**Hand-over after the visit to the pool-equipment wholesaler**

They supply pool builders and service firms, who hand the machine over with a finished pool, so untrained people will use it. They want a corded robotic pool cleaner that cleans floors and walls, with its control box and a wheeled caddy that stores the whole set. Volume: 4,000 sets a year.

What they need:

- Pools up to 25 × 10 m and 5 m deep. The control box stands at least 3.5 m from the water; the owner may choose the side.
- The largest floor covered within a 3-hour cycle, in strips at least 300 mm wide.
- At least 15 m³/h filtered. Dirt down to 100 µm is held back, with room for 3 litres of it. Emptying needs no tools.
- 230 V mains, type F socket. The cleaner is rated 200 W. The wiring rules allow at most 30 V DC in the water.
- One person lifts the cleaner out: at most 13 kg dry, and it must drain itself on the way up. The handle must bear 300 N, because people lift it full.
- They will also haul it in by the cable: 300 N.
- A child's finger must not reach the pump through the outlet: no opening there wider than 8 mm.
- The loaded caddy passes a 600 mm gate and parks in a bay 600 wide, 800 deep and 1,200 mm high.
- Chlorinated or salted water up to 35 °C, full sun, and rain on the control box.

Our side: we mould plastics and bend tube, and buy in motors and electrics. Each moulding gets one single-cavity mould, and assembly is by hand with ordinary screwdrivers and spanners.

## Design

## What the pool asks for

**Cable.** With the box at the middle of a long side, the far corner needs 3.5 + √(12.5² + 10²) + 5 = 24.5 m. From a short side it is 34 m. A cable of 30 m would serve only from the middle of a long side, yet the owner may choose. The cable is therefore 36 m long, and its coil a fifth larger.

**Holding on a wall.** The pump's jet must press the cleaner on. I aim at 18 m³/h, above the 15 asked. Through the impeller's annulus of 2,580 mm² that is 5 l/s at 1.9 m/s, a thrust of about 10 N. Floats must therefore leave the cleaner only about 6 N heavy in water (an estimate). Sponge on tile then needs a friction of 6/10 = 0.6 just to hold.

**Out of the water.** 300 N equals the 11 kg cleaner plus about 20 kg of water.

## Layout

| Choice | Taken | Rejected, and why |
|---|---|---|
| Steering | a gearmotor for each side | One motor and a side jet: turning the rollers sideways takes 0.6 × 16 N × 0.183 m = 1.8 N m, or 9 N at the nose. That is nearly all the jet |
| Drive to the rollers | toothed belts from a middle shaft | Gears: 140 mm lies between the pitch circles, so each roller needs idlers running in grit |
| Filter | bag that drops out with the base plate | Baskets from above: they would flank the motors, and their two lids would cut the roof that carries the handle |

A sealed motor box fills the middle, with the pump upright on it. The bag straddles the box. Water enters two base slots under rubber flaps, passes the felt and, beside the box, a screen, and leaves upward.

## Travel

Each gearmotor gives 3 N m at 56 rpm. Belts from 22 to 32 teeth turn the rollers at 38.5 rpm; on 116 mm sponges that is 14 m/min. Two 158 mm sponges wipe 316 mm, so a 250 m² floor takes 56 minutes without overlap.

Climbing needs about 6 N for weight and 5 N for drag: 11 × 0.058 = 0.6 N m at the rollers of both sides together. The motors give 4.4 N m a side there. The surplus covers seals, plain bearings and tracks. Grip is the tighter limit: at full speed the sponges need a friction of 11/10 = 1.1, and less only if the cleaner climbs slower. The controller therefore halves the speed on walls: with a quarter of the drag, (6 + 1.3)/10 = 0.73 is enough.

The ribbed tracks reach a radius of 41 mm, 17 inside the sponges, so they grip only steps and edges. An eccentric with 3 mm throw tightens each belt.

At the gearmotor's 6 N m peak with one roller jammed, a single belt would pull 6/0.0175 = 343 N. Bending (140 MPa) and torsion (85 MPa) would combine to about 203 MPa in the shaft's flatted section, practically the 205 MPa yield of annealed 316. The jaw coupling is rated 5 N m. Of the 8 A that all drives draw at their rating, the pump takes 133/24 = 5.5, so a gearmotor draws about 1.2 A at 3 N m. The controller therefore holds each gearmotor to 1.2 × 4/3 = 1.6 A, which caps the torque at about 4 N m: the belt then pulls 229 N, and the shaft sees 135 MPa.

## Pump, and keeping water out

The impeller's 64 mm lead at 2,800 rpm would move water at 3.0 m/s without slip; 1.9 leaves room for slip. The motor gives 0.35 N m, about 100 W.

At about 75% efficiency it sheds 33 W inside a sealed tower. A 4 mm plastic head of 99 mm diameter would add 33 × 0.004/(0.3 × 0.0077) = 57 K, so the head is aluminium.

At 5 m the pressure is 0.05 MPa. The box's 4 mm side wall, 105 high, sees 0.05 × 105²/(2 × 4²) = 17 MPa. Every shaft passes two lip seals rated 5 bar.

## Floating, lifting and draining

Each roller holds 0.4 litres of foam, and two floats of 0.53 litres stand under the roof. Most of the buoyancy thus sits low, which limits the couple that would peel the cleaner off a wall.

The handle's pivots lie 124 mm behind the middle, so the lifted cleaner hangs nose down and empties through twelve flap-covered windows in the deck, and four side drains.

With 300 N at mid-span the handle's hollow bar sees 300 × 275/4 = 20.6 N m, about 9 MPa. A cable clamp takes the 300 N haul before the gland. Prying over the edges of their bosses puts about 340 N on each of its anchor's two screws.

## Materials and processes at 4,000 a year

| Pieces | Material | Process, and what it asks |
|---|---|---|
| Shell, side plates, handle, grille | ASA, for sun | moulded; drafted walls; the shell's pin holes drilled from inside, so the skin stays whole |
| Chassis, base plate, guide vane, eccentrics | ABS | moulded; slides for the chassis' side holes |
| Motor box, lid, impeller | PP-GF30 | moulded; bearing seats bored afterwards |
| Roller tubes, wheels, pulleys, idlers, latches | acetal | moulded; pulley bores broached |
| Tracks | TPU | moulded as loops |
| Sponges; floats | PVA foam; closed-cell foam | foamed in shut moulds |
| Bag; screen | polyester felt; PP | cut and sewn; moulded with slides |
| Shafts, axles, bag frames, cable anchor | stainless 316 | turned and ground; sawn; bent; laser cut and bent |
| Pump head | aluminium 6061-T6 | turned, hard anodised |
| Motor brackets | galvanised steel | laser cut, bent |
| Caddy tubes; brackets and box plate | S235; DC01 | bent or sawn; laser cut and bent; powder coated |
| Control box | ABS V0 | moulded |

Motors, couplings, belts, bearings, seals, power supply, switches, plugs and caddy wheels are bought.

## Power and cables

A 28 V, 320 W supply sits in the vented control box, with splash walls behind the vents. Two 2.5 mm² cores over 36 m have 0.50 Ω. At 8 A that leaves 24.0 V, or 192 W at the cleaner. A signal pair shares the cable. The controller starts the motors in turn and holds the current under 10 A.

## Caddy

Tubes of 25 × 1.2 mm bolt together with M6. The cleaner's sponges rest on the cradle rails, the cable coil lies on a shelf above, and the control box hangs behind.

## Assembly and service

1. Fit board, pump unit, gearmotors and shafts into the motor box; press in the shaft seals last. Close the lid and leak-test.
2. Add floats, guide vane, impeller and screen, and slide the box into the chassis from below.
3. Fit pulleys, rollers, slack belts and tracks, then the side plates. Turn each eccentric until its belt is taut, and lock it.
4. Screw on the shell with its handle, twist on the grille, lock it with its screw, and latch in the base plate with its bag.

To empty the bag, lay the cleaner on its back and turn two latches by hand.

## Check against the brief

| Target | Verdict |
|---|---|
| 25 × 10 × 5 m pool | cable met from the middle of a side: of its 36 m, a long side needs 24.5 and a short one 34. A corner needs 35.4, which spares too little for the socket's height and the run inside the cleaner: the cable must grow, or the buyer rule corners out. At 5 m, creep of the motor box at 17 MPa has to be worked out, and its tightness tested |
| Walls | to be tested: needs friction of 0.6 to hold and 0.73 to climb at half speed |
| Floor in 3 h | to be tested; 56 min without overlap |
| 300 mm strip | missed as one strip: 316 mm wiped, as two bands with a 24 mm gap that another pass must cover. The sponges must grow 12 mm inward until they meet, on longer tubes that still flood; the two latch posts that stand between them, and the two shell screws reached there, need new places, which have to be worked out |
| 15 m³/h | to be tested |
| 100 µm, 3 litres, no tools | volume and latches met: about 4 litres, two turned by hand; 100 µm missed: the felt holds 70 µm, and the shell's grommet grips the cable, where a loose one would leave 0.25 mm; but gaps of 0.3 mm behind the base plate's tongues in the shaft slots, 0.6 mm under the shaft bosses and up to 0.2 mm beside the handle's pins and the eccentrics' spigots let coarser grit past the bag. Soft seals must close these and the plate's rim. Their section has to be worked out together with the latch springs, whose 25 N each may not squeeze 1.2 m of rim; leakage is then to be tested |
| 230 V, 200 W, 30 V limit | mains met, by a type F plug; 192 W rests on an assumed motor efficiency and is to be measured; 28 V leaves 2 V for the supply's tolerance, which its data sheet must confirm |
| 13 kg dry | about 11 kg by estimate; to be weighed |
| Self-draining | to be tested |
| Handle 300 N | 9 MPa in the bar, where ASA yields at about 45; its weld, the shell's pin holes and the shell's screws to be tested |
| Cable 300 N | screw pull-out to be tested |
| Outlet under 8 mm | met: 5.6 mm. A child could twist the grille off, so a screw locks it; clearing the pump takes a screwdriver |
| Gate and bay | met: 492 wide with the mains plug hung up, 675 deep, 1,035 high |
| Water, sun, rain | to be tested; the control box's ABS ages in sunlight, and needs a UV-stabilised grade or paint |
| Our moulds and tools | single cavities met for the injection mouldings: at most four of a piece a set make 16,000 shots a year, 530 hours even at two minutes each. Missed for the sponges: PVA foam cures for hours in its mould, so they must be bought in, or get more moulds. Hand tools missed: assembly also takes hex keys, a riveter, presses and welding. Those joints must change, or our shop agree to the tools |

A trade-off I accept: the cleaner must be turned over to empty it. Scratches in the caddy's coating will rust, so its steel needs zinc underneath.

Open points, not yet in the model that follows:

- before release: seals at base plate, shaft slots, handle pins and eccentrics, longer sponges and tubes, and the two latch posts and two shell screws moved out of their way; also the caddy's zinc, the control box's protection from sun, and the source of the sponges
- unless the buyer rules corners out: a longer cable
- unless our shop agrees to the further tools: joints for screwdrivers and spanners only

design.py (build123d, millimetres) builds the pieces and their assembly, and ends with product, the parts list, where each made piece names the folder of its shop programs. Its other words: bodies: what moves as one, the first standing still; joins: how the copies of a body hold; joints: a tree, each at 0 in the pose drawn; stops: copies that meet at the end of a range; couples: gears, screws, belts and cables; cables: drawn only; order: each copy with the way it comes from, and how far; show: about six seconds of the product at work; limbs: a latch, tab or flap that bends as part of its piece; carries: the load of its use; yearly: how many are made in a year; spec: the ratings, loads, sizes and flows of such a product; drives: what moves each axis. Part 1 of 4:

FILE: design.py
"""Corded, wall-climbing pool cleaner with its caddy and control box."""
import functools
import math

from build123d import *


# ---- Mouldings and screws
WALL, RIB_T = 3, 1.8
DRAFT = 1
PIN_DRAFT = 0.6  # bores, posts and ribs
SHUT_DRAFT = 3  # where the halves of a mould slide shut on each other
TAP_D, TAP_PILOT, TAP_CLEAR, TAP_BOSS = 3.9, 3.1, 4.4, 8.4  # ST3.9 screws for plastics
FINE_D, FINE_PILOT, FINE_CLEAR, FINE_BOSS = 2.9, 2.3, 3.4, 6.4  # ST2.9 screws for plastics
M4_CLEAR, M6_CLEAR = 4.5, 6.6
M4_DEPTH = 8  # of the tapped holes in motors and earth terminal
LOCK_T, LUG_T = 0.9, 0.75  # DIN 127 washer and ring terminal, M4
RUN_FIT = 0.3
FOAM_GRIP = 0.975  # a soft bore against what it is pushed onto
BIG_WASHER = (4.3, 16, 1.2)

# ---- The robot: origin midway between the roller axes, front toward -x
ROBOT_Z = 195
ROLLER_X = 183
DRIVE_Z = 13

# Rollers and tracks
SPONGE_R, SPONGE_Y, SPONGE_EDGE = 58, (12, 170), 3
AXLE_D, AXLE_Y, AXLE_CHAMFER = 12, 236.3, 0.7
TUBE_R, TUBE_WALL, TUBE_Y = 38, 2.5, (1.6, 10, 30)  # mouth; hub's nose, end wall, hub's end
FLOOD_R, FLOOD_D = 22, 12  # holes in the tube's end wall
CORE_Y, CORE_BORE = (31, 175), 36  # foam in the rollers keeps most of the buoyancy low, so that the robot stays on a wall
RIDGES, RIDGE_H = 8, (1.8, 2.8)  # they drive the sponge
KEY_W, KEY_H, KEYS, KEY_ANGLE = 10, 6, 4, 45
FLANGE_R, RIM_R, WHEEL_W = 42, 35, 33
FLANGE_T = 2  # the outer flange runs clear of the shell's rim over the roller's whole end play
SPIGOT_L, HUB_R, FLANGE_SCREW_R = 10, 8.5, 15
TRACK_W, TRACK_T, LUG_H, LUGS = 26, 3, 3, 96
TRACK_Y, TRACK_X, TRACK_R = 202.5, ROLLER_X - 0.5, RIM_R - 1.5  # it is moulded short, and stretched on

# Belts
BELT_PITCH, BELT_W, BELT_TEETH, BELT_BACK, BELT_TOOTH = 5, 8, 102, 0.5, 1.2  # T5
BELT_ROW = 5.5  # the two belt planes, from the middle of the track
PULLEY_TEETH, WHEEL_TEETH, TOOTH_RIM = 22, 32, 4
PULLEY_Y, PULLEY_HUB, PULLEY_W, PULLEY_PLAY = (188, 217), 14, 20, 0.04
PULLEY_FLANGE_R, PULLEY_FLANGE_T, BAFFLE_L = 20, 1.6, 4.5
ECCENTRIC_AT, ECCENTRIC_THROW, ECCENTRIC_SET = (88, 14.5), 3, 45  # turned on from this angle, it takes up 3.3 more of the belt's length
ECCENTRIC_D, ECCENTRIC_FLANGE, ECCENTRIC_SPIGOT, ECCENTRIC_BORE = 22, 29, 14, 8
ECCENTRIC_HEX, ECCENTRIC_Y, ECCENTRIC_RING = 12, (175, 181.5), 25  # a spanner turns it from inside the chassis
TENSION_R, TENSION_W = 15, 10  # the least roller for the back of a T5 belt
GUIDE_W, IDLER_L = 7, 27
SLEEVE_D, SLEEVE_Y, SLEEVE_L, SLEEVE_FLANGE = 16, 219.5, 14, (22, 1.5)
BUSH_D, BUSH_BORE, BUSH_Y, BUSH_L, BUSH_FLANGE = 11, 6, 217.5, 12, (16, 1.5)  # outer bearing of the drive shaft

# Shell: rows of (x, z) from the front rim over the crown to the rear rim, at three places out to the shoulder; then those that guide the shoulder
SHELL_RIM, SHELL_Y, SHELL_LIP, SHELL_LIP_Y, SHELL_LIP_X = 34, 223.5, 62, 196, 150
SHELL_CROWN = {
    0: [(-209, 34), (-208, 58), (-204, 82), (-188, 114), (-157, 148), (-121, 176), (-90, 189), (-50, 194), (0, 188),
        (50, 173), (95, 154), (130, 136), (160, 120), (183, 107), (197, 94), (204, 78), (207, 56), (208, 34)],
    140: [(-200, 34), (-199, 58), (-196, 81), (-183, 109), (-154, 139), (-117, 162), (-87, 172), (-49, 177), (0, 172),
          (49, 158), (93, 141), (127, 126), (156, 112), (177, 102), (190, 91), (197, 77), (199, 56), (200, 34)],
    190: [(-188, 34), (-187, 58), (-184, 80), (-173, 102), (-148, 125), (-110, 147), (-82, 156), (-47, 160), (0, 155),
          (48, 141), (91, 125), (123, 112), (151, 100), (171, 93), (184, 85), (191, 74), (193, 55), (194, 34)],
}
SHELL_SHOULDER = {
    208: [(-183, 34), (-182, 57), (-180, 77), (-170, 97), (-145, 118), (-108, 139), (-81, 148), (-46, 152), (0, 147),
          (47, 133), (90, 117), (121, 105), (148, 95), (168, 89), (181, 82), (188, 72), (190, 54), (191, 34)],
    220: [(-181, 34), (-180, 55), (-178, 73), (-168, 87), (-143, 100), (-107, 119), (-80, 132), (-45, 140), (0, 138),
          (46, 126), (88, 111), (118, 100), (144, 91), (163, 86), (176, 79), (182, 70), (184, 54), (185, 34)],
    SHELL_Y: [(-160, 34), (-159, 52), (-158, 66), (-151, 76), (-134, 85), (-104, 102), (-78, 116), (-44, 125), (0, 124),
              (45, 114), (86, 100), (113, 90), (135, 83), (150, 78), (159, 72), (163, 63), (164, 51), (165, 34)],
}
# The hump on it: its bevelled flank in sections that slope to the rear (height in the middle; front, half width, rear; front corner), and its top as heights over x and y
HUMP_SLOPE, HUMP_BOW, HUMP_NOSE, HUMP_CHEEK = 0.27, 30, 600, 56
HUMP_FLANK = [(95, -157, 214, 196, 75), (145, -124, 209, 195, 62), (195, -88, 187, 184, 45), (270, -32, 136, 150, 25)]
HUMP_X = (-165, -110, -55, 0, 52, 80, 104, 130, 160, 188, 212)
HUMP_TOP = {
    0: (222, 231, 238, 240, 238, 230, 203, 168, 138, 108, 76),
    48: (216, 225, 231, 233, 231, 224, 199, 167, 138, 108, 76),
    95: (202, 211, 217, 218, 214, 206, 190, 166, 138, 107, 74),
    142: (194, 204, 209, 208, 200, 192, 181, 164, 136, 103, 68),
    190: (185, 194, 198, 193, 182, 172, 161, 145, 121, 91, 58),
    235: (175, 183, 185, 177, 163, 152, 140, 124, 101, 72, 40),
}
PLATEAU = 229  # the flat round the outlet
SHELL_SCREWS = [(x, 0, 130) for x in (-145, 145)] + [(x, y, z) for x, z in ((-138, 114), (138, 122)) for y in (-176.5, 176.5)]  # a driver passes between and beside the sponges
OUTLET_D, OUTLET_FLOOR, OUTLET_HOLE = 96, 216, 75
GRILLE_D, GRILLE_T, GRILLE_COLLAR, GRILLE_BORE, GRILLE_H = 91, 2.5, 67, 62, 14
GRILLE_HUB, GRILLE_RIBS, GRILLE_RIB_T = 6, 12, 2.2
LUG_R, LUG_W, LOCK_ANGLE, DETENT_R = 41.5, 9, -30, 39.9  # twist lock, which opens clockwise
HOOK_W, HOOK_T, HOOK_SLIT = 10, 1.2, 1.5  # each lug hangs on a spring hook, so that fingers turn it past its detent
GUARD_R, GUARD_T = (18, 24.8), 1.4  # rings under the ribs leave no cell wider than 5.6, for the fingers of children
GRILLE_SCREW = (0, -41.5)  # it keeps them from opening the twist lock
WELL_AT, WELL_D, WELL_FLOOR = (-8, 128), 62, 184  # where the cable leaves the crown
CABLE_D, CABLE_AT, CABLE_HOLE = 12, (-8, 115), 18

# Handle
PIVOT = (124, 143)
HANDLE_ANGLE, HANDLE_SWING = 50, 40
HANDLE_Y, HANDLE_L, HANDLE_ARM, HANDLE_T = 150, 105, 25, 39
HANDLE_CORNER, HANDLE_EDGE, HANDLE_WALL = 48, 3.5, 2.5
HANDLE_CABLE_AT = 58
BULKHEADS, HANDLE_PEG_X = (-100, -30, 30, 100), 60
PIN_D, PIN_L, PIN_GROOVE, POCKET_PLAY = 6, 40, 34.8, 0.8

# Side plate: x as on the robot, y up, z outward from its rim
PLATE_Y, PLATE_H = 224, 16
PLATE_ROWS = [(0, 186, 0, 34, 47), (6, 186, 0, 33.5, 46.6), (PLATE_H, 185, 4, 25.5, 45)]  # z; the end's centre x, y and radius; top
ARCH_EDGE = [(-128, 34), (-108, 54), (-91, 79), (-66, 93), (-20, 100), (40, 92), (80, 75), (113, 54), (142, 34)]
ARCH_CREST = [(-97, 34), (-89, 47), (-78, 62), (-57, 73), (-19, 78), (22, 72), (55, 60), (84, 47), (108, 34)]
ARCH_RISE = (4.5, 0.22)  # height of the crest at its foot, and its slope
SKIRT, SKIRT_R = [(-152, -29), (-122, -41), (-86, -47), (86, -47), (122, -41), (152, -29)], 100
BOLT_POSTS = [(-128, -9), (-64, -3), (64, -3), (128, -9)]
POST_D, POST_BOSS, BOLT_WELL, BOLT_SEAT = 10, 15, 10, -2
POST_Y, POST_FIT, POST_PLAY = 219, 0.15, 1.5  # the posts end in cups of the side plate; the middle two are slots, which set its height, and the drive shaft centres it
DRAIN_HOLES = [(-162, -2, 4), (162, -2, 4), (0, DRIVE_Z, 3)]

# Chassis
CHASSIS_X, CHASSIS_Y, CHASSIS_Z, WING_X = 118, 186, (-44, 65), 137
MOUTH, CHASSIS_DRAFT = (115.7, 183.4), 0.55
DECK_RIBS, DECK_RIB_X, DECK_RIB_H = (-110, 0, 110), 138, 8
HEM_RIBS_X, HEM_RIBS_Y = (-105, -45, 45, 105), (-160, -80, 0, 80, 160)
DECK_GAP, DECK_SEAL, DECK_SEAL_ROOM, UPSTAND = 1.2, 5, 3.3, (2, 4)  # to the shell; sponge strip, and what it is squeezed to
PEDESTAL_D, PEDESTAL_BORE = 14, 9.4
MOUNTS = [(x, z) for x in (-27, 27) for z in (2, 50)]
NOSE_FLAP_X, NOSE_WINDOWS, NOSE_BAR = -178, 12, 4  # the lifted robot hangs nose down, and empties through the deck
DRAIN_AT, DRAIN_D, DRAIN_PEG = (87, -19), 20, (8, 19, 3)

# Base plate and filter
LATCH_X, LATCH_Z, LATCH_POST, LATCH_SPIGOT, LATCH_WEB = 129.5, -43, 12, 8, 2.5
WAVE_BORE, WAVE_D, WAVE_T, WAVE_H, SHIM_T = 8.2, 14, 0.15, 0.6, 0.5  # wave washer, 1.08 high when free
LATCH_D, LATCH_REACH, LATCH_W, LATCH_T, LATCH_OPEN = 21, 20, 16, 4, 90
BASE_RIM, BASE_RIM_H, BASE_RIM_T, BASE_RIM_CORNER = (110, 170), 10, 2.2, 3
BASE_RIBS, BASE_RIB_H = (-128, -82, -28, 28, 82, 128), 5
INLET_X, INLET_Y, INLET_TOP, INLET_WALL = (84, 103), 138, -16, 2.5
FLAP_T, FLAP_X, FLAP_LAP, FLAP_SCREWS = 1.5, 79, 3, (-110, 0, 110)
STRIP_W, STRIP_T, STRIP_CORNER = 10, 1, 2
FRAME_D, FRAME_AT, FRAME_TOP, FRAME_BEND, FRAME_SOCKET = 3, (90, 158), 112, 12, (7.5, 18)
BAG_T, BAG_SADDLE, BAG_OUT, BAG_GRIP = 1, (67, -34), 170, 0.2
BAG_BENDS, HEM_CORD_D, HEM_CURL = (12, 10, 7), 3, 300
SCREEN_X, SCREEN_Y, SCREEN_Z, SCREEN_T, SCREEN_CORNER = 60, 168, (-28, 78), 2, 10
SCREEN_HOLE, SCREEN_PITCH, SCREEN_SCREW_Y = 12, 17, 119
SCREEN_ROWS, SCREEN_FLOOR_HOLES, SCREEN_SIDE_HOLES, SCREEN_SIDE_Z = 19, 5, 5, 28

# Motor box and drives
BOX_IN, BOX_CORNER, BOX_WALL, BOX_Z = (38, 146), 10, 4, (-20, 85)
BOX_FLANGE, BOX_RIB_T, DEEP_RIB_T = (56, 164), 2.4, 1.4
SIDE_RIBS, SIDE_RIB_PITCH, SIDE_RIB_X, SIDE_RIB_TOP, SIDE_RIB_ROOT = 6, 53, SCREEN_X - 1.5, 70, 1  # under suction the screen leans on them
LID_SCREWS = [(e * x, y) for e in (-1, 1) for x, y in ((42, -154), (50, -104), (50, -52), (50, 0), (50, 52), (50, 104), (42, 154))]
LID_BOLTS = [(0, -158), (0, 158)]  # under the drive shafts, where a boss can't be drawn
LID_RIB, LID_RIB_X, LID_RIB_PITCH = 4, (26, 42), 50
CORD_D, CORD_OUT, GROOVE = 3, 4, (3.9, 2.3)  # O-ring of the lid
TOWER_D, TOWER_TOP = 67, 150
HEAD_D, HEAD_T, HEAD_PCD, HEAD_POST = 99, 4, 90, 9  # the pump's head, which the water cools
HEAD_RING, HEAD_CORD, HEAD_GROOVE = 68.5, 1.5, (2, 1.1)
SHAFT_D, SHAFT_FLAT, SHAFT_Y, SHAFT_CHAMFER = 8, 7, (132, 231), 0.5
LAND_D, LAND_Y, LAND_CONE, JOURNAL_D = 10, 184, 3.5, 5.9  # the seals' lips pass clear over the flats, and rise onto their land by a cone
SEAL_D, SEAL_W, SEAL_BOSS, BEARING_Y = 22, 7, 29, 149  # 608 bearing and 10 x 22 x 7 seals
GREASE_ROOM, PILOT_Y, PILOT_FIT = 2, 185.5, 0.25  # between two seals; the boss runs on into the chassis' wall, which centres it
SEAT_D, SEAT_STOCK = SEAL_D - 0.04, 0.4  # their seats are moulded small, and bored
GEAR_Y, GEAR_SIDE, GEAR_L, GEAR_PCD, GEAR_BOSS, GEAR_SHAFT = 104, 60, 34, 70, 24, 20
MOTOR_D, MOTOR_L, MOTOR_RPM, MOTOR_TORQUE, MOTOR_CAP = 57, 58, 56, 3, 4  # the controller caps the torque, for coupling and shaft
BRACKET_T, BRACKET_W, BRACKET_Z, BRACKET_L, BRACKET_SCREW = 2, 64, (-18, 52), 37, (25, 135)
BRACKET_PEG_X, BRACKET_PEG_D, BRACKET_PEG_FIT = 12, 4, 0.2
SADDLE_Y, SADDLE_X, BAND_W, BAND_T, BAND_SQUEEZE = 36, 20, 12, 2, 0.4  # box and lid hold the motor's tail between them
COUPLING_D, COUPLING_L, COUPLING_SCREW = 20, 30, 10
PUMP_D, PUMP_L, PUMP_BOSS, PUMP_SHAFT, PUMP_PCD, PUMP_RPM = 63, 95, 20, 48, 50, 2800
IMPELLER_D, IMPELLER_Z, IMPELLER_H, IMPELLER_HUB = 59, 186, 16, 14
BLADES, BLADE_PITCH, BLADE_T = 3, 64, 2.4
VANE_Z, VANES, VANE_T = (156, 172, 182, 215.3), 4, 2.2  # vanes' foot, bell mouth, throat, duct's top
FLOAT_X, FLOAT_Y, FLOAT_H, FLOAT_CORNER = 68, (49, 101), 90, 10  # with those in the rollers, they leave the robot 6 N heavy in water
FLOAT_SCREW, FLOAT_BOSS_H = (25, 75), 14
ANCHOR_T, ANCHOR_X, ANCHOR_H, ANCHOR_ARCH, ANCHOR_FOOT = 2, (17.5, 30.5), 40, 16, 19  # it takes the cable's pull and twist before the gland
ANCHOR_SCREW_Y, CLAMP_Z = -5, 28
CLAMP_X, CLAMP_W, CLAMP_EAR, CLAMP_BOLT_X, CLAMP_BITE = 19, 20, 4, 14.5, 0.7
BOARD_SIZE, BOARD_Y, BOARD_Z, BOARD_T, BOARD_CORNER = (66, 90), -84, 78, 1.6, 3
BOARD_HOLES, BOARD_HOLE_D = (28, 40), 3.2
SUPPLY_SOCKET, PUMP_SOCKET, DRIVE_SOCKET = (12.5, 34.5), (-14, 35), (28, -6)  # on the board

# ---- The caddy: origin in the middle of its axle
CADDY_X, CADDY_WHEEL_D, CADDY_WHEEL_W, CADDY_WHEEL_Y = 333, 125, 28, 191
CADDY_HUB_D, CADDY_DISH_D, CADDY_AXLE_D, CADDY_AXLE_Y = 82, 62, 10, 214
R_CLIP_D, R_CLIP_L, R_CLIP_PIN, CLIP_HOLE = 2, 41, CADDY_AXLE_D, 2.5  # DIN 11024
PIPE_D, PIPE_WALL, PIPE_BEND, GRIP_BEND, FOOT_BEND = 25, 1.2, 50, 62, 38
PIPE_TAIL = 18  # past the axle
FRAME_Y = 150
INNER_Y = FRAME_Y - PIPE_D
LEAN, UPRIGHT_S, UPRIGHT_BOLTS = 19.5, (-PIPE_TAIL, 583), (489, 561)
GRIP_START, GRIP_KNEE, GRIP_LEAN, GRIP_L = 465, 613, 34.5, 464
SHELF_KNEE, SHELF_END, SHELF_BOLTS, SHELF_RISE, SHELF_L = 68, 186, (124, 164), 24, 321
HINGE_S, HINGE_N, HINGE_T, HINGE_SPAN, HINGE_LOBE, RIVET_S = 96, -32, 1.5, (56, 152), (74, 122, -52), 124
HINGE_BORE, RIVET_HOLE, WEEP_HOLE = PIPE_D + 0.3, 4.2, 4
RAIL_Z, RAIL_DIP, NOSE_X, NOSE_BEND = 62.5, 13, -592, 105
STOP_D, STOP_Y, STOP_TOP, STOP_BEND = 8, 62, 146, 16
FOOT_X, STAND_BOLT_X = -496, -420
TRAY_X, TRAY_Y, TRAY_H, TRAY_LEG, TRAY_T, TRAY_HOLE = FRAME_Y - PIPE_D / 2, 180, 100, 34, 1.5, 4.8
COIL_AT, COIL_SIZE, COIL_START = 166, (162, 140), 80  # along the shelf; half axes; angle
COIL_ROW, COIL_TURNS = 4, 31.5  # turns in a layer, and in all
TIE_D, TIE_AT = 4, 0.88  # in turns along the coil
CABLE_PLUG_AT = ((183, -72, 807), (0.1, -1, 0.25))
MAINS_PLUG_AT = ((168, 204, 376), (0, 1, 0), (-0.8, 0, -0.6))

# ---- The control box: x across, y up, z from its back
CASE_AT, CASE_LEAN = (298.8, 202.4), 16.3
CASE_X, CASE_H, CASE_D, CASE_CORNERS, CASE_EDGE = 115, 290, 62, (18, 70), 5
COVER_TOP, COVER_CROWN, COVER_LIP, COVER_EDGE = 99, (400, 1250), 1.5, 3
LOOP_X, LOOP_TOP, LOOP_Z, LOOP_W, LOOP_T = 98, 401, 45, 22, 30
LOOP_CORNER, LOOP_EDGE, LOOP_WALL, LOOP_SCREW = 80, 8, 2.5, (87, 246)
CORD_AT, MAINS_D = (70, 30), 6.5
SEAM_W, SEAM_DEPTH = 1, 0.8  # on top of the case, from the loop to the cover

# Its inside and its front
PANEL, PANEL_Z = (62, 70, 230), 86  # half width, bottom and top
VENTS, VENT_PITCH, VENT_W, VENT_Z = 21, 6, 2, (8, 44)
BAFFLE_X, BAFFLE_Y, BAFFLE_Z, BAFFLE_T = 68, 13.5, 60, 1.2  # splash that enters a vent meets a wall, and runs out again
ATTIC = (64, 232, 255)  # the like at the top, round the air's outlets and the slots of the carrying loop
OUTLETS = [(x, 257, 280) for x in (0, 6, 12, 18, 24, 48, 54, 60)] + [(69, 234, 274), (75, 234, 270), (97, 234, 252), (103, 234, 244)]  # x, and from y to y
GASKET_D, GASKET_ROOM = 2, (2.1, 1.4)
CASE_SCREWS = [(x, y) for x in (-98, 98) for y in (22, 150)] + [(-36, 272), (36, 272)]
CASE_POST_D, CASE_POST_BORE, CASE_LIP_H = 14, 9.6, 3
SUPPLY_FOOT_T, SUPPLY_SCREW_IN = 3.5, 4
TRAY_SCREWS = [(x, TRAY_Y + y) for x in (-82, 82) for y in (-35, 35)]
SUPPLY_SIZE, SUPPLY_AT, SUPPLY_HOLES = (115, 215, 30), (0, 144, 8), (25, 75)
TERMINAL_Y, TERMINAL_Z, TERMINALS = -101, 16, {"live": -44, "neutral": -34, "earth": -22, "minus": 20, "plus": 30}  # on the power supply
SOCKET_AT, SWITCH_AT, FUSE_AT = (32, 100), (-32, 100), (0, 100)
PANEL_BOARD, PANEL_BOARD_Y, PANEL_BOARD_Z, PANEL_HOLES = (100, 70), 182, 74.5, (45, 30)
PANEL_KEYS, PANEL_LAMPS, PANEL_SOCKETS = [(-24, -18), (0, -18), (24, -18)], [(-12, -4), (12, -4)], [(-25, 24), (25, 24)]
KEY_HOLE, LAMP_HOLE, FILM_T, FILM_CORNER = 14, 6, 0.2, 6

X, Y, Z = Vector(1, 0, 0), Vector(0, 1, 0), Vector(0, 0, 1)
SIDES = (-1, 1)
CUT, KEEP = Mode.SUBTRACT, Mode.INTERSECT


# ---------------------------------------------------------------- outlines and places
def tan(a):
    return math.tan(math.radians(a))


def polar(r, a):
    return Vector(r * math.cos(math.radians(a)), r * math.sin(math.radians(a)))


def bent(points, radii):
    """Straights through the points, with an arc at each corner."""
    points = [Vector(p) for p in points]
    radii = radii if isinstance(radii, (list, tuple)) else [radii] * len(points)
    edges, last = [], points[0]
    for before, corner, after, r in zip(points, points[1:], points[2:], radii):
        a, b = (before - corner).normalized(), (after - corner).normalized()
        reach = r / tan(a.get_angle(b) / 2)
        edges.append(Edge.make_line(last, corner + a * reach))
        last = corner + b * reach
        if r:
            edges.append(Edge.make_tangent_arc(corner + a * reach, -a, last))
    if points[0] == points[-1]:
        return Wire([Edge.make_line(last, edges[0] @ 1), *edges[1:]])
    return Wire([*edges, Edge.make_line(last, points[-1])])


def rounded(points, radii):
    """A closed flat outline with a radius at each corner."""
    points = [Vector(p) for p in points]
    start = (points[0] + points[-1]) / 2
    return bent([start, *points, start], radii)


def oblong(x, y, z, r, grow=0):
    corners = [(x[0] - grow, y[0] - grow, z), (x[1] + grow, y[0] - grow, z), (x[1] + grow, y[1] + grow, z), (x[0] - grow, y[1] + grow, z)]
    return rounded(corners, [c and c + grow for c in (r if isinstance(r, tuple) else [r] * 4)])


def profile(*points):
    """A half section of (radius, z), to be revolved about z."""
    return Face(Wire.make_polygon([(r, 0, z) for r, z in points]))


def level(z, points=((0, 0),)):
    """A pattern of places at one height."""
    return Locations(*[(x, y, z) for x, y, *_ in points])


def facing(at, way, x_dir=None):
    return Plane(Vector(at), x_dir=x_dir, z_dir=Vector(way)).location


def outward(side, x, y, z):
    """A place on either side of the middle, with its own z pointing outward and its y up."""
    return facing((x, side * y, z), Y * side, X * -side)


# ---------------------------------------------------------------- bodies that pieces and their moulds share
def peg(at, way, d, length, draft=0):
    """A round boss or hole that starts at d and narrows by the draft along its way."""
    plane = Plane(Vector(at), z_dir=Vector(way))
    return Solid.make_cone(d / 2, d / 2 - length * tan(draft), length, plane) if draft else Solid.make_cylinder(d / 2, length, plane)


def block(x, y, z):
    x, y, z = sorted(x), sorted(y), sorted(z)
    return Solid.make_box(x[1] - x[0], y[1] - y[0], z[1] - z[0], Plane((x[0], y[0], z[0])))


def turned(*points):
    return Solid.revolve(profile(*points), 360, Axis.Z)


def tray(x, y, z, r=0, draft=DRAFT):
    """A block with round corners that narrows by the draft from z[0] to z[1]; a single number is a half width."""
    x, y = [sorted(v) if isinstance(v, tuple) else (-v, v) for v in (x, y)]
    if not draft:
        return Solid.extrude(Face(oblong(x, y, z[0], r)), Z * (z[1] - z[0]))
    return Solid.make_loft([oblong(x, y, z[0], r), oblong(x, y, z[1], r, -abs(z[1] - z[0]) * tan(draft))], ruled=True)


def across(points, y, radii=0):
    """An outline of (x, z), drawn out along y."""
    return Solid.extrude(Face(rounded([(x, y[0], z) for x, z in points], radii)), Y * (y[1] - y[0]))


def rib(a, b, t, z, draft=PIN_DRAFT):
    """A rib from a to b that is t thick at z[0]."""
    run = Vector(b) - Vector(a)
    return Plane(Vector(a), x_dir=run, z_dir=Z).location * tray((0, run.length), t / 2, z, 0, draft)


def screw_boss(length):
    """A hollow boss for an ST3.9 screw, from its mouth toward the wall that carries it."""
    return peg((0, 0, 0), Z, TAP_BOSS - 0.4, length, -PIN_DRAFT) - peg((0, 0, 0), Z, TAP_PILOT + 0.1, length, PIN_DRAFT)


# ---------------------------------------------------------------- features with draft
class Round(BasePartObject):
    """A round boss or hole; a negative length runs downward."""

    def __init__(self, d, length, draft=0, mode=Mode.ADD):
        super().__init__(peg((0, 0, 0), Z * length, d, abs(length), draft), mode=mode)


class Pad(BasePartObject):
    """An oblong boss or pocket."""

    def __init__(self, x, y, z, corner=0, draft=DRAFT, mode=Mode.ADD):
        super().__init__(tray(x, y, z, corner, draft), mode=mode)


class Rib(BasePartObject):
    def __init__(self, a, b, t, z, draft=PIN_DRAFT, mode=Mode.ADD):
        super().__init__(rib(a, b, t, z, draft), mode=mode)


# ---------------------------------------------------------------- shell
def crown_row(y):
    """The row at y, on even curves through the three given ones."""
    weights = [math.prod((y * y - b * b) / (a * a - b * b) for b in SHELL_CROWN if b != a) for a in SHELL_CROWN]
    return [sum((Vector(x, 0, z) * w for (x, z), w in zip(points, weights)), Y * y) for points in zip(*SHELL_CROWN.values())]


def shoulder_row(t):
    """The row between the crease (t = 0) and the flat of the side (t = 1)."""
    guides = [crown_row(max(SHELL_CROWN)), *([Vector(x, y, z) for x, z in row] for y, row in SHELL_SHOULDER.items())]
    return [sum((p * math.comb(3, k) * t ** k * (1 - t) ** (3 - k) for k, p in enumerate(points)), Vector()) for points in zip(*guides)]


@functools.cache
def shell_rows(inset, count):
    """Rows from the middle to the side, moved in square to the skin; the sides lean in by the draft."""
    def normals(row, at, step):
        here = row(at)
        return [(here[min(k + 1, len(here) - 1)] - here[max(k - 1, 0)]).cross(b - a).normalized() for k, (a, b) in enumerate(zip(row(at - step), row(at + step)))]

    crease = max(SHELL_CROWN)
    mitre = [(a + b) / (1 + a.dot(b)) for a, b in zip(normals(crown_row, crease, 1), normals(shoulder_row, 0, 0.01))]
    crown = [(crown_row(y), normals(crown_row, y, 1)) for y in range(0, crease, crease // count)]
    shoulder = [(shoulder_row(k / 4), normals(shoulder_row, k / 4, 0.01)) for k in (1, 2, 3)]
    side = (shoulder_row(1), [Vector(n.X / 3, 1, n.Z / 3) for n in normals(shoulder_row, 1, 0.01)])
    rows = [[p - n * inset for p, n in zip(*pair)] for pair in [*crown, (crown_row(crease), mitre), *shoulder, side]]
    rows = [[Vector(p.X, p.Y, SHELL_RIM - 4) if k in (0, len(row) - 1) else p for k, p in enumerate(row)] for row in rows]
    return [[Vector(p.X, p.Y * (1 - (p.Z - SHELL_RIM) * tan(DRAFT) / SHELL_Y), p.Z) for p in row] for row in rows]


def shell_curves(inset, count=5):
    """The rows as curves, from the left side to the right."""
    knots = [0]
    for a, b in zip(crown_row(140), crown_row(140)[1:]):
        knots.append(knots[-1] + (b - a).length)
    half = shell_rows(inset, count)
    rows = [[Vector(p.X, -p.Y, p.Z) for p in row] for row in half[:0:-1]] + half
    return [Edge.make_spline(row, parameters=knots) for row in rows]


def hump_flank(inset):
    def section(height, front, half, rear, corner):
        shift = 1.1 * inset  # the flank leans
        side = [(front + HUMP_BOW + shift, half - shift), (rear - shift, half - shift)]
        points = [(front + shift, 0), *side, *[(x, -y) for x, y in side[::-1]]]
        radii = [HUMP_NOSE, corner, HUMP_CHEEK, HUMP_CHEEK, corner]
        return rounded([(x, y, height - HUMP_SLOPE * x) for x, y in points[3:] + points[:3]], [r - shift for r in radii[3:] + radii[:3]])

    return Solid.make_loft([section(*row) for row in HUMP_FLANK])


def hump_top(inset):
    rows = [[Vector(x, y, z) for x, z in zip(HUMP_X, HUMP_TOP[abs(y)])] for y in sorted({s * y for y in HUMP_TOP for s in SIDES})]

    def section(k):
        row, left, right = rows[k], rows[max(k - 1, 0)], rows[min(k + 1, len(rows) - 1)]
        along = [row[min(j + 1, len(row) - 1)] - row[max(j - 1, 0)] for j in range(len(row))]
        normals = [a.cross(c - b).normalized() for a, b, c in zip(along, left, right)]
        curve = Edge.make_spline([p - Vector(n.X, 0, n.Z) * (inset / (1 - n.Y ** 2)) for p, n in zip(row, normals)], parameters=HUMP_X)
        feet = [Vector(p.X, p.Y, 0) for p in (curve @ 1, curve @ 0)]
        return Wire([curve, *Wire.make_polygon([curve @ 1, *feet, curve @ 0], close=False).edges()])

    return Solid.make_loft([section(k) for k in range(len(rows))])


@functools.cache
def shell_body(inset=0):
    wires = [Wire([curve, Edge.make_line(curve @ 1, curve @ 0)]) for curve in shell_curves(inset)]
    skin = [f for part in (wires[:5], wires[4:-4], wires[-5:]) for f in Shell.make_loft(part).faces()]
    dome = Solid(Shell([*skin, Face(wires[0]), Face(wires[-1])])).fix()
    return (dome + (hump_flank(inset) & hump_top(inset))) & block((-300, 300), (-300, 300), (SHELL_RIM - inset / 2, PLATEAU - inset))


def handle_pocket(side, grow=0):
    """The handle folds onto its slanted wall and stands up against the steep one."""
    r, top = HANDLE_T / 2 + 0.6 + grow, 240
    front = PIVOT[0] - r  # room for the swing
    lie = Vector(PIVOT) + polar(r, HANDLE_ANGLE - 90)
    floor = lie - polar(r * tan(HANDLE_ANGLE / 2), HANDLE_ANGLE)
    outline = [(front - (top - floor.Y) * tan(DRAFT), top), (front, floor.Y), (floor.X, floor.Y), (floor.X + (top - floor.Y) / tan(HANDLE_ANGLE), top)]
    width = (side * (HANDLE_Y - HANDLE_ARM - POCKET_PLAY - grow), side * (HANDLE_Y + POCKET_PLAY + grow))
    return across(outline, (-200, 200), [0, r - 4, r - 4, 0]) & tray((0, 300), width, (floor.Y - 1, top + 1), 0, -PIN_DRAFT)


def shell_wells(grow=0):
    """The hollows in the crown: outlet, cable well and handle pockets."""
    outlet = peg((0, 0, OUTLET_FLOOR - grow), Z, OUTLET_D - 2 + 2 * grow, 40, -5)
    well = peg((*WELL_AT, WELL_FLOOR - grow), Z, WELL_D - 6 + 2 * grow, 60, -6)
    return [outlet, well, *(handle_pocket(s, grow) for s in SIDES)]


def roller_room(length=80):
    """What the sponges and the wheels take from the shell's rim."""
    steps = [(SLEEVE_Y + 1.5, 20), (SLEEVE_Y, FLANGE_R + 2), (SHELL_LIP_Y + 12, FLANGE_R + 2), (SHELL_LIP_Y, SHELL_LIP)]
    outline = rounded([(SHELL_LIP_X, s * y, z) for s in (1, -1) for y, z in steps[::s]], [0, 0, 6, 12, 12, 6, 0, 0])
    rear = Solid.extrude(Face(outline), X * length)
    return [rear, rear.mirror(Plane.YZ)]


def shell_drillings():
    """The holes of the handle's pins, and of the cable, as (mouth, way, diameter, depth)."""
    pins = [((PIVOT[0], s * (HANDLE_Y - HANDLE_ARM - 6), PIVOT[1]), Y * s, PIN_D + 0.2, HANDLE_ARM + 15) for s in SIDES]
    return [*pins, ((*CABLE_AT, WELL_FLOOR + 1), -Z, CABLE_HOLE, WALL + 8)]


@functools.cache
def make_shell(drilled=True):
    with BuildPart() as room:
        add(shell_body(WALL))
        add(shell_wells(WALL), mode=CUT)
        with Locations(*SHELL_SCREWS):
            add(screw_boss(35), mode=CUT)
    with BuildPart() as shell:
        add(shell_body())
        add(room.part, mode=CUT)
        add(shell_wells(), mode=CUT)
        add(roller_room(), mode=CUT)
        # outlet, with the two ways in of the twist lock, its detents and its stops
        with BuildSketch(Plane.XY.offset(OUTLET_FLOOR + 1)):
            Circle(OUTLET_HOLE / 2)
            Rectangle(2 * LUG_R + 1.5, LUG_W + 2, rotation=LOCK_ANGLE)
        extrude(amount=-WALL - 2, mode=CUT)
        with level(OUTLET_FLOOR - WALL - 0.1), PolarLocations(DETENT_R, 2):
            Round(3.4, 0.55, 70, CUT)
        with level(OUTLET_FLOOR - WALL), PolarLocations(0, 2):
            Pad((OUTLET_HOLE / 2 + 0.5, LUG_R + 2), (LUG_W / 2 - 0.3, LUG_W / 2 + 2), (0.5, -GRILLE_T))
        with level(OUTLET_FLOOR - 1, [GRILLE_SCREW]):  # blind boss of the grille's screw
            Round(FINE_BOSS, -9, PIN_DRAFT)
        with level(OUTLET_FLOOR, [GRILLE_SCREW]):
            Round(FINE_PILOT, -8, PIN_DRAFT, CUT)
        for at, way, d, depth in shell_drillings() if drilled else ():
            with BuildSketch(Plane(at, z_dir=way)):
                Circle(d / 2)
            extrude(amount=depth, mode=CUT)
    return shell.part


def lug_window(end, spigot=OUTLET_HOLE - 0.6):
    return tray((end * 30, end * (LUG_R + 0.8)), LUG_W / 2, (-WALL - 0.1, 3), 0, -SHUT_DRAFT) - peg((0, 0, -9), Z, spigot, 20)


def make_outlet_grille():
    """z = 0 on the floor of the outlet recess."""
    bore, flange, collar = GRILLE_BORE / 2, GRILLE_D / 2, GRILLE_COLLAR / 2
    spigot, under = OUTLET_HOLE / 2 - 0.3, -WALL - 0.1
    back, foot = spigot - HOOK_T, under - HOOK_T
    with BuildPart() as grille:
        revolve(profile((bore, 0), (flange, 0), (flange - 0.05, GRILLE_T), (collar + 0.3, GRILLE_T), (collar, GRILLE_H), (bore + 0.25, GRILLE_H)))
        # hub and ribs
        Round(GRILLE_HUB, GRILLE_H, DRAFT)
        with PolarLocations(0, GRILLE_RIBS):
            Rib((GRILLE_HUB / 4, 0), (bore + 1, 0), GRILLE_RIB_T, (0, GRILLE_H), DRAFT)
        Round(2.4, GRILLE_H - 2, PIN_DRAFT, CUT)
        for r in GUARD_R:
            revolve(profile((r - GUARD_T / 2, 0), (r + GUARD_T / 2, 0), (r + GUARD_T / 2 - 0.1, WALL), (r - GUARD_T / 2 + 0.1, WALL)))
        # spigot, and the lugs of the twist lock, each on a hook under its window
        revolve(profile((spigot - 2.2, 0), (spigot, 0), (spigot, under), (spigot - 0.1, under - GRILLE_T), (spigot - 1.3, under - GRILLE_T), (spigot - 2.1, under - 1)))
        add([lug_window(e) for e in SIDES], mode=CUT)
        with PolarLocations(0, 2):
            Pad((bore, LUG_R), HOOK_W / 2 + HOOK_SLIT, (0, under - WALL), 0, -DRAFT, CUT)
        hook = [(back - 0.6, 0), (spigot, 0), (spigot, under), (spigot - 0.03, foot), (back + 0.5, foot), (back, foot + 0.5), (back - 0.06, -0.6)]
        add(turned(*hook) & tray(LUG_R, HOOK_W / 2, (0, foot)))
        with PolarLocations(0, 2):
            Pad((spigot - 0.6, LUG_R), LUG_W / 2 - 0.5, (under, foot), draft=0)
        with level(under), PolarLocations(DETENT_R, 2):
            Round(2.8, 0.35, 70)
        with Locations(GRILLE_SCREW):
            Hole(FINE_CLEAR / 2)
    return grille.part


# ---------------------------------------------------------------- handle: x across, y along the arms from the pivot
def handle_body(inset, side):
    """Half of the loop, on one side of its parting."""
    z, arm = (0, side * (HANDLE_T / 2 - inset)), HANDLE_ARM - inset
    outer, inner = HANDLE_CORNER - inset, HANDLE_CORNER - arm
    with BuildPart() as half:
        Pad(HANDLE_Y - inset, (-60, HANDLE_L - inset), z, (0, 0, outer, outer), 1.5)
        Pad(HANDLE_Y - arm, (-70, HANDLE_L - arm), z, (0, 0, inner, inner), -1.5, CUT)
        top = half.faces().sort_by(Axis.Z)[-1 if side > 0 else 0]
        fillet([e for e in top.edges() if e.center().Y > -50], HANDLE_EDGE - inset)
        with BuildSketch(Plane.YZ):  # the arms end round about the pivot
            Circle(HANDLE_T / 2 + 0.3 - inset)
            with Locations((-3, 0)):
                Rectangle(2 * HANDLE_L, 2 * HANDLE_T, align=(Align.MIN, Align.CENTER))
        extrude(amount=2 * HANDLE_Y, both=True, mode=KEEP)
    return half.part


def handle_holes():
    """Through the arms: the two pivots, and the way of the cable."""
    middle = HANDLE_Y - HANDLE_ARM / 2
    return [peg((x - 16, y, 0), X, d, 32) for x, y, d in [(s * middle, 0, PIN_D + 0.4) for s in SIDES] + [(middle, HANDLE_CABLE_AT, CABLE_HOLE)]]


def handle_half(side):
    with BuildPart() as room:
        add(handle_body(HANDLE_WALL, side))
        with level(0, [(x, HANDLE_L) for x in BULKHEADS]):  # bulkheads keep the bar dry
            Rib((0, -HANDLE_ARM), (0, 0), 1.2, (0, side * HANDLE_T), -PIN_DRAFT, CUT)
    with BuildPart() as half:
        add(handle_body(0, side))
        add(room.part, mode=CUT)
        add(handle_holes(), mode=CUT)
        with level(0, [(s * HANDLE_PEG_X, HANDLE_L - HANDLE_ARM / 2) for s in SIDES]):  # two pegs set the halves to each other
            if side > 0:
                Round(3.2, HANDLE_T / 2 - 1, -PIN_DRAFT)
                Round(2.6, -2.5, 2)
            else:
                Round(5.6, 1 - HANDLE_T / 2, -PIN_DRAFT)
                Round(2.8, 3 - HANDLE_T / 2, PIN_DRAFT, CUT)
    return half.part


def make_handle_rear():
    return handle_half(1)


def make_handle_front():
    return handle_half(-1)


# ---------------------------------------------------------------- side plates
def lozenge(z, x, y, r, top):
    """A straight bottom, round ends, and one long arc over the top."""
    rise = top - y
    big = (x * x + rise * rise - r * r) / (2 * (rise - r))
    right = Vector(x, y, z) + Vector(x, big - rise).normalized() * r
    left = Vector(-right.X, right.Y, z)
    return Wire([
        Edge.make_three_point_arc(left, (0, top, z), right),
        Edge.make_three_point_arc(right, (x + r, y, z), (x, y - r, z)),
        Edge.make_line((x, y - r, z), (-x, y - r, z)),
        Edge.make_three_point_arc((-x, y - r, z), (-x - r, y, z), left)])


def plate_body(inset=0):
    heights = (-inset, PLATE_ROWS[1][0] - 0.4 * inset, PLATE_H - inset)
    return Solid.make_loft([lozenge(z, x, y, r - inset * k, top - inset) for z, k, (_, x, y, r, top) in zip(heights, (1, 1, 0.65), PLATE_ROWS)], ruled=True)


def arch_body(inset=0):
    def outline(points, shrink, height):
        points = [Vector(x * (1 - shrink / 130), y - shrink * (y - points[0][1]) / 66) for x, y in points]
        points = [p + Z * height(p.Y) for p in points]
        return Wire([Edge.make_spline(points, parameters=list(range(len(points)))), Edge.make_line(points[-1], points[0])])

    foot, slope = ARCH_RISE
    crest = outline(ARCH_CREST, 0.2 * inset, lambda y: foot + slope * (y - ARCH_CREST[0][1]) - inset)
    if inset:
        return Solid.make_loft([outline(ARCH_EDGE, 0.3 + 0.2 * inset, lambda y: 2.5 - inset * 1.05), crest], ruled=True)
    return Solid.make_loft([outline(ARCH_EDGE, 0, lambda y: 0), outline(ARCH_EDGE, 0.3, lambda y: 2.5), crest], ruled=True)


def sleeve_seats():
    return [(-ROLLER_X, 0), (ROLLER_X, 0)]


def eccentric_seats():
    return [(e * ECCENTRIC_AT[0], ECCENTRIC_AT[1]) for e in SIDES]


IDLER_Y = (TRACK_Y - IDLER_L / 2 - RUN_FIT, TRACK_Y + IDLER_L / 2 + RUN_FIT)  # the faces that the idlers run between
POST_TIP = POST_D - 2 * (POST_Y - IDLER_Y[0]) * tan(PIN_DRAFT)
TENSION_AT = tuple(Vector(ECCENTRIC_AT) + polar(ECCENTRIC_THROW, ECCENTRIC_SET))[:2]


@functools.cache
def make_side_plate_left():
    inside, cup, floor = PLATE_H - WALL, IDLER_Y[1] - PLATE_Y, POST_Y - PLATE_Y
    close, loose = (POST_TIP + POST_FIT) / 2, (POST_TIP + POST_PLAY) / 2
    seats = ((sleeve_seats(), SLEEVE_D, SLEEVE_Y + SLEEVE_FLANGE[1] - PLATE_Y), ([(0, DRIVE_Z)], BUSH_D, BUSH_Y + BUSH_FLANGE[1] - PLATE_Y))
    with BuildPart() as plate:
        # arch, skirt and the long dish
        add(arch_body())
        add(arch_body(WALL), mode=CUT)
        extrude(Face(rounded(SKIRT, [0, *[SKIRT_R] * 4, 0])), amount=WALL, dir=Z)
        add(plate_body())
        add(plate_body(WALL), mode=CUT)
        # ribs, and the cups for the chassis' posts
        for a, b in zip(BOLT_POSTS, BOLT_POSTS[1:]):
            Rib(a, b, RIB_T, (inside + 0.5, 5))
        with level(cup, BOLT_POSTS):
            Round(POST_BOSS, inside + 1 - cup, -PIN_DRAFT)
        with Locations(*BOLT_POSTS[::3]):
            add(turned((0, cup), (loose + 0.7, cup), (loose + 0.02, cup + 0.7), (loose, floor), (0, floor)), mode=CUT)
        with Locations(*BOLT_POSTS[1:3]):
            Pad(loose + 0.7, close + 0.7, (cup, cup + 0.8), close + 0.4, 45, CUT)
            Pad(loose, close, (floor, cup), close - 0.3, -PIN_DRAFT, CUT)
        # a ring that each eccentric is clamped on, round the boss of its screw
        with level(cup + WALL, eccentric_seats()):
            Round(ECCENTRIC_RING, inside + 1 - cup - WALL, -PIN_DRAFT)
            Round(ECCENTRIC_RING - 3.2, inside - cup - WALL, PIN_DRAFT, CUT)
        with level(cup + WALL - 1.6, eccentric_seats()):
            add(screw_boss(inside - cup - WALL + 1.6))
        for places, d, seat in seats:  # seats of the bearing sleeves
            with level(seat, places):
                Round(d + 5, inside + 1 - seat, -PIN_DRAFT)
                Round(d, inside - seat, PIN_DRAFT, CUT)
        # bolt holes and drains
        with level(PLATE_H, BOLT_POSTS):
            Round(BOLT_WELL, BOLT_SEAT - PLATE_H, PIN_DRAFT, CUT)
        with level(floor, BOLT_POSTS):
            Round(M4_CLEAR + 0.5, BOLT_SEAT - floor, PIN_DRAFT, CUT)
        with BuildSketch(Plane.XY.offset(inside - 0.5)):
            for x, y, d in DRAIN_HOLES:
                with Locations((x, y)):
                    Circle(d / 2)
        extrude(amount=WALL + 1, mode=CUT)
    return plate.part


def make_side_plate_right():
    with BuildPart() as plate:
        mirror(make_side_plate_left(), about=Plane.XY)
    return plate.part


# ---------------------------------------------------------------- rollers, belts and tracks; z runs outward
def pitch_r(teeth):
    return teeth * BELT_PITCH / (2 * math.pi)


def toothed(teeth, z):
    """A T5 rim, full at z[0], with draft toward z[1]; a gap lies on +x."""
    def outline(height, less):
        tip = pitch_r(teeth) - BELT_BACK - less
        gap = [(tip, -1.66), (tip - 1.6, -0.95), (tip - 1.6, 0.95), (tip, 1.66)]
        angles = [(r, math.degrees((u + math.copysign(0.6 * less, u)) / r)) for r, u in gap]
        return Wire.make_polygon([polar(r, 360 * k / teeth + a) + Z * height for k in range(teeth) for r, a in angles])

    return Solid.make_loft([outline(z[0], 0), outline(z[1], abs(z[1] - z[0]) * tan(PIN_DRAFT))], ruled=True)


def tube_r(y):
    return TUBE_R - (CHASSIS_Y - y) * tan(PIN_DRAFT)


def make_sponge():
    with BuildPart() as sponge:
        revolve(profile(*[(FOAM_GRIP * tube_r(y), y) for y in SPONGE_Y[::-1]], *[(SPONGE_R, y) for y in SPONGE_Y]))
        fillet(sponge.edges().filter_by(GeomType.CIRCLE).group_by(SortBy.RADIUS)[-1], SPONGE_EDGE)
    return sponge.part


def make_roller_float():
    with BuildPart() as core:
        outside = [(tube_r(y) - TUBE_WALL + 0.2, y) for y in CORE_Y]
        revolve(profile((CORE_BORE / 2 - 1, CORE_Y[0]), *outside, (CORE_BORE / 2 + 1, CORE_Y[1])))
    return core.part


def key_ways():
    z = (CHASSIS_Y, CHASSIS_Y - KEY_H - 0.3)
    return [rib(polar(TUBE_R - 8, a), polar(TUBE_R + 4, a), KEY_W + 0.5, z, SHUT_DRAFT) for a in range(KEY_ANGLE, 360, 360 // KEYS)]


def ridge():
    """A V-ridge along the tube, on +x."""
    ends = [(tube_r(y) - 1, h + 1, y) for y, h in zip((TUBE_Y[1], CHASSIS_Y), RIDGE_H)]
    return Solid.make_loft([Wire.make_polygon([(r, -h, y), (r + h, 0, y), (r, h, y)]) for r, h, y in ends], ruled=True)


def make_roller_tube():
    nose, end, back = TUBE_Y
    bore = (AXLE_D + RUN_FIT) / 2
    with BuildPart() as tube:
        outside = [(bore, nose), (HUB_R + 0.5, nose), (HUB_R + 0.6, end), (tube_r(end), end), (TUBE_R, CHASSIS_Y)]
        inside = [(TUBE_R - TUBE_WALL, CHASSIS_Y), (tube_r(end) - TUBE_WALL, end + WALL), (HUB_R + 0.6, end + WALL), (HUB_R + 0.4, back), (bore + 0.3, back)]
        revolve(profile(*outside, *inside))
        with PolarLocations(0, KEYS, KEY_ANGLE):
            Rib((HUB_R - 0.5, 0), (tube_r(end) - 1.5, 0), 1.7, (end + 1, back - 4))
        with PolarLocations(0, RIDGES, KEY_ANGLE / 2):
            add(ridge())
        with PolarLocations(FLOOD_R, KEYS):  # it floods and drains
            Hole(FLOOD_D / 2)
        add(key_ways(), mode=CUT)
    return tube.part


def flange_screws():
    return [polar(FLANGE_SCREW_R, a) for a in (0, 120, 240)]


def make_roller_wheel():
    """z = 0 on the mouth of the roller tube."""
    top, ring, spigot = WHEEL_W - 2 * WALL, pitch_r(WHEEL_TEETH) - TOOTH_RIM, TUBE_R - TUBE_WALL
    with BuildPart() as wheel:
        # spigot, flange and the track's rim; then the belt's teeth and the keys
        lip = [(spigot - 2.5, 0), (spigot - 2.4, -SPIGOT_L), (spigot - 0.6, -SPIGOT_L), (spigot - 0.08, 1 - SPIGOT_L), (spigot + 0.02, 0)]
        revolve(profile((0, 0), *lip, (FLANGE_R, 0), (FLANGE_R, WALL - 0.6), (FLANGE_R - 2, WALL), (RIM_R, WALL), (RIM_R, 2 * WALL), (0, 2 * WALL)))
        add(toothed(WHEEL_TEETH, (2 * WALL, top)))
        with PolarLocations(0, KEYS, KEY_ANGLE):
            Rib((spigot - 1, 0), (TUBE_R, 0), KEY_W, (0, -KEY_H), SHUT_DRAFT)
        # cored out round its hub and the bosses of the flange's screws
        revolve(profile((0, 0), (spigot - 2.5, 0), (spigot - 2.6, WALL), (ring, WALL), (ring - 0.25, top - WALL), (0, top - WALL)), mode=CUT)
        revolve(profile((0, 0), (HUB_R, 0), (HUB_R + 0.3, top - 1), (HUB_R, top - 1), (HUB_R, top), (HUB_R - 0.1, WHEEL_W), (0, WHEEL_W)))
        with level(top - 1, flange_screws()):
            Round(FINE_BOSS, -8, PIN_DRAFT)
        with level(top, flange_screws()):
            Round(FINE_PILOT, -9, PIN_DRAFT, CUT)
        with level(WHEEL_W):
            Round(AXLE_D + RUN_FIT, -WHEEL_W, -PIN_DRAFT, CUT)
    return wheel.part


def make_wheel_flange():
    bore = HUB_R + 0.1
    with BuildPart() as flange:
        rim = [(RIM_R, 0), (RIM_R, WALL), (FLANGE_R - 2, WALL), (FLANGE_R, WALL + 0.6), (FLANGE_R, WALL + FLANGE_T), (RIM_R - 2.5, WALL + FLANGE_T), (RIM_R - 2.6, WALL)]
        revolve(profile((bore, 0), *rim, (bore, WALL)))
        with Locations(*flange_screws()):
            Hole(FINE_CLEAR / 2)
    return flange.part


def make_axle():
    with BuildPart() as axle:
        Cylinder(AXLE_D / 2, 2 * AXLE_Y)
        chamfer(axle.edges().filter_by(GeomType.CIRCLE), AXLE_CHAMFER)
    return axle.part


def track_point(s, out):
    """A point s along the outside of the track's band, and out from it."""
    r, run = TRACK_R + TRACK_T, 2 * TRACK_X
    turn, s = divmod(s, run + math.pi * r)
    p = Vector(s - TRACK_X, r + out) if s < run else Vector(TRACK_X, 0) + polar(r + out, 90 - math.degrees((s - run) / r))
    return -p if turn % 2 else p


def lug_pitch():
    return (4 * TRACK_X + 2 * math.pi * (TRACK_R + TRACK_T)) / LUGS

def make_track():
    lug = ((0.2, 0), (0.33, LUG_H), (0.67, LUG_H), (0.8, 0))  # in pitches along the band, and its height
    with BuildPart() as track:
        with BuildSketch(Plane.XY.offset(-TRACK_W / 2)):
            Polygon(*[track_point((k + u) * lug_pitch(), out) for k in range(LUGS) for u, out in lug][::-1], align=None)
            SlotCenterToCenter(2 * TRACK_X, 2 * TRACK_R, mode=CUT)
        extrude(amount=TRACK_W)
    return track.part


@functools.cache
def belt_route():
    """The pitch line of a rear belt, anticlockwise from the far side of the drive pulley, as (centre, radius, start angle, sweep) and straights."""
    wheels = [(Vector(0, DRIVE_Z), pitch_r(PULLEY_TEETH)), (Vector(ROLLER_X, 0), pitch_r(WHEEL_TEETH)), (Vector(TENSION_AT), -TENSION_R - BELT_BACK)]
    normals = []
    for (a, ra), (b, rb) in zip(wheels, wheels[1:] + wheels[:1]):
        normals.append(math.degrees(math.atan2((b - a).Y, (b - a).X) - math.acos((ra - rb) / (b - a).length)) % 360)
    arcs = [(*wheels[0], 180, normals[0] - 180), (*wheels[1], normals[0], (normals[1] - normals[0]) % 360),
            (*wheels[2], normals[1], normals[2] - normals[1]), (*wheels[0], normals[2], 180 - normals[2])]
    runs = [(b[0] + polar(b[1], b[2]) - a[0] - polar(a[1], a[2] + a[3])).length for a, b in zip(arcs, arcs[1:])] + [0]
    return arcs, runs, sum(runs) + sum(r * math.radians(sweep) for _, r, _, sweep in arcs)


def belt_point(s, out):
    arcs, runs, length = belt_route()
    s %= length
    for (centre, r, start, sweep), run in zip(arcs, runs):
        if s <= r * math.radians(sweep) + 1e-9:
            return centre + polar(r + out, start + math.degrees(s / r))
        s -= r * math.radians(sweep)
        if s <= run:
            return centre + polar(r + out, start + sweep) + polar(s, start + sweep + 90)
        s -= run


def wheel_phase():
    """The angle at which a tooth of the rear belt lies in the roller wheel."""
    tooth = belt_point(BELT_TEETH // 2 * belt_route()[2] / BELT_TEETH, 0) - Vector(ROLLER_X, 0)
    return math.degrees(math.atan2(tooth.Y, tooth.X))


def make_belt():
    arcs, _, length = belt_route()
    arcs = [(*arcs[3][:3], arcs[3][3] + arcs[0][3]), *arcs[1:3]]
    backs = [Edge.make_three_point_arc(*(centre + polar(r + BELT_BACK, start + sweep * k / 2) for k in range(3))) for centre, r, start, sweep in arcs]
    back = Wire([e for a, b in zip(backs, backs[1:] + backs[:1]) for e in (a, Edge.make_line(a @ 1, b @ 0))])
    tooth = ((-1.3, 0), (-0.85, BELT_TOOTH), (0.85, BELT_TOOTH), (1.3, 0))
    teeth = Wire.make_polygon([belt_point(k * length / BELT_TEETH + u, -BELT_BACK - depth) for k in range(BELT_TEETH) for u, depth in tooth])
    with BuildPart() as belt:
        extrude(Face(back, [teeth]), amount=BELT_W / 2, dir=Z, both=True)
    return belt.part


# ---------------------------------------------------------------- drive train
def flatted(z, play=0, draft=0):
    """A shaft's section with its flat toward -y; as a bore, it widens by the draft from z[0] to z[1]."""
    flat = tray(SHAFT_D + 1, (SHAFT_D / 2 - SHAFT_FLAT - play / 2, SHAFT_D + 1), z, 0, -draft)
    return peg((0, 0, z[0]), Z * (z[1] - z[0]), SHAFT_D + play, abs(z[1] - z[0]), -draft) & flat


def pulley_hub(z):
    return PULLEY_HUB / 2 - abs(z) * tan(DRAFT)


def make_drive_pulley(broached=True):
    """z = 0 between its two rows of teeth."""
    t, w = PULLEY_FLANGE_T / 2, PULLEY_W / 2
    low, high = (y - TRACK_Y for y in PULLEY_Y)
    with BuildPart() as pulley:
        Cylinder(PULLEY_FLANGE_R, PULLEY_FLANGE_T)
        for s in SIDES:
            add(toothed(PULLEY_TEETH, (s * t, s * w)))
            with level(s * 1.2):
                Round(2 * (pitch_r(PULLEY_TEETH) - TOOTH_RIM), s * w, -DRAFT, CUT)
        revolve(profile((0, low), *[(pulley_hub(z), z) for z in (low, 0, high)], (0, high)))
        # the bore is moulded small, and broached to slide by hand over the whole length of the shaft's flat
        add(flatted((low, high), PULLEY_PLAY) if broached else [flatted((t, end), -0.6, PIN_DRAFT) for end in (low, high)], mode=CUT)
    return pulley.part


def make_baffle_plate():
    seat, r, t = pulley_hub(PULLEY_W / 2) - 0.04, PULLEY_FLANGE_R, PULLEY_FLANGE_T
    with BuildPart() as baffle:
        hub = [(seat + 1.8, t), (seat + 1.7, BAFFLE_L), (seat - BAFFLE_L * tan(DRAFT), BAFFLE_L), (seat, 0.4), (seat + 0.3, 0)]
        revolve(profile((r - 3, 0), (r, 0.5), (r, t), *hub))
    return baffle.part


def make_tension_roller():
    bore = (ECCENTRIC_D + RUN_FIT) / 2
    with BuildPart() as roller:
        for s in SIDES:  # crowned tread and hub, each way from the middle of the belt
            end, edge = s * IDLER_L / 2, BELT_ROW + s * TENSION_W / 2
            lean = abs(end - BELT_ROW) * tan(PIN_DRAFT)
            revolve(profile((TENSION_R, BELT_ROW), (TENSION_R - 0.06, edge), (bore + 2.4, edge + s), (bore + 2.4 - lean, end), (bore + lean, end), (bore, BELT_ROW)))
    return roller.part


ECCENTRIC_FLOOR = IDLER_Y[1] - 2


def make_eccentric():
    """z as y on the robot; the journal of the tension roller stands off toward +x."""
    (tip, neck), (start, end) = ECCENTRIC_Y, (IDLER_Y[0] + RUN_FIT, IDLER_Y[1])
    face, lobe = end + WALL, (ECCENTRIC_THROW, 0)
    hollow = peg((*lobe, face), -Z, ECCENTRIC_D - 4.4, face - start - WALL, PIN_DRAFT) & tray((2, ECCENTRIC_D), ECCENTRIC_D, (face, start), 0, PIN_DRAFT)
    with BuildPart() as eccentric:
        # flange, journal, the spigot that lies in the chassis' wall, and the hexagon
        with level(end):
            Round(ECCENTRIC_FLANGE, WALL, DRAFT)
        with level(end, [lobe]):
            Round(ECCENTRIC_D, start - end, PIN_DRAFT)
        with level(start):
            Round(ECCENTRIC_SPIGOT, neck - start, PIN_DRAFT)
        add(Solid.make_loft([hexagon(ECCENTRIC_HEX - 0.1, neck).outer_wire(), hexagon(ECCENTRIC_HEX - 0.25, tip).outer_wire()], ruled=True))
        # the way of its screw, the recess for the side plate's boss, and the hollow of the lobe
        with level(ECCENTRIC_FLOOR):
            Round(ECCENTRIC_BORE, tip - ECCENTRIC_FLOOR, -PIN_DRAFT, CUT)
            Round(TAP_CLEAR, face - ECCENTRIC_FLOOR, mode=CUT)
        with level(ECCENTRIC_FLOOR + WALL):
            Round(TAP_BOSS - 0.2, WALL, -DRAFT, CUT)
        add(hollow - peg((0, 0, face), -Z, ECCENTRIC_BORE + 4, face - start, -PIN_DRAFT), mode=CUT)
    return eccentric.part


def make_guide_roller():
    r, hub, bore = RIM_R + BOLT_POSTS[0][1], POST_D / 2 + 2.4, POST_D / 2 + 0.1
    with BuildPart() as roller:
        for s in SIDES:  # rim, web and hub, each way from the middle of the web
            end = s * IDLER_L / 2
            lean, rim, web = abs(end - BELT_ROW) * tan(PIN_DRAFT), BELT_ROW + s * GUIDE_W / 2, BELT_ROW + s * 1.2
            revolve(profile((r, BELT_ROW), (r - 0.05, rim), (r - 2.2, rim), (r - 2.3, web), (hub, web), (hub - lean, end), (bore + lean + 0.5, end), (bore + lean, end - s * 0.5), (bore, BELT_ROW)))
    return roller.part
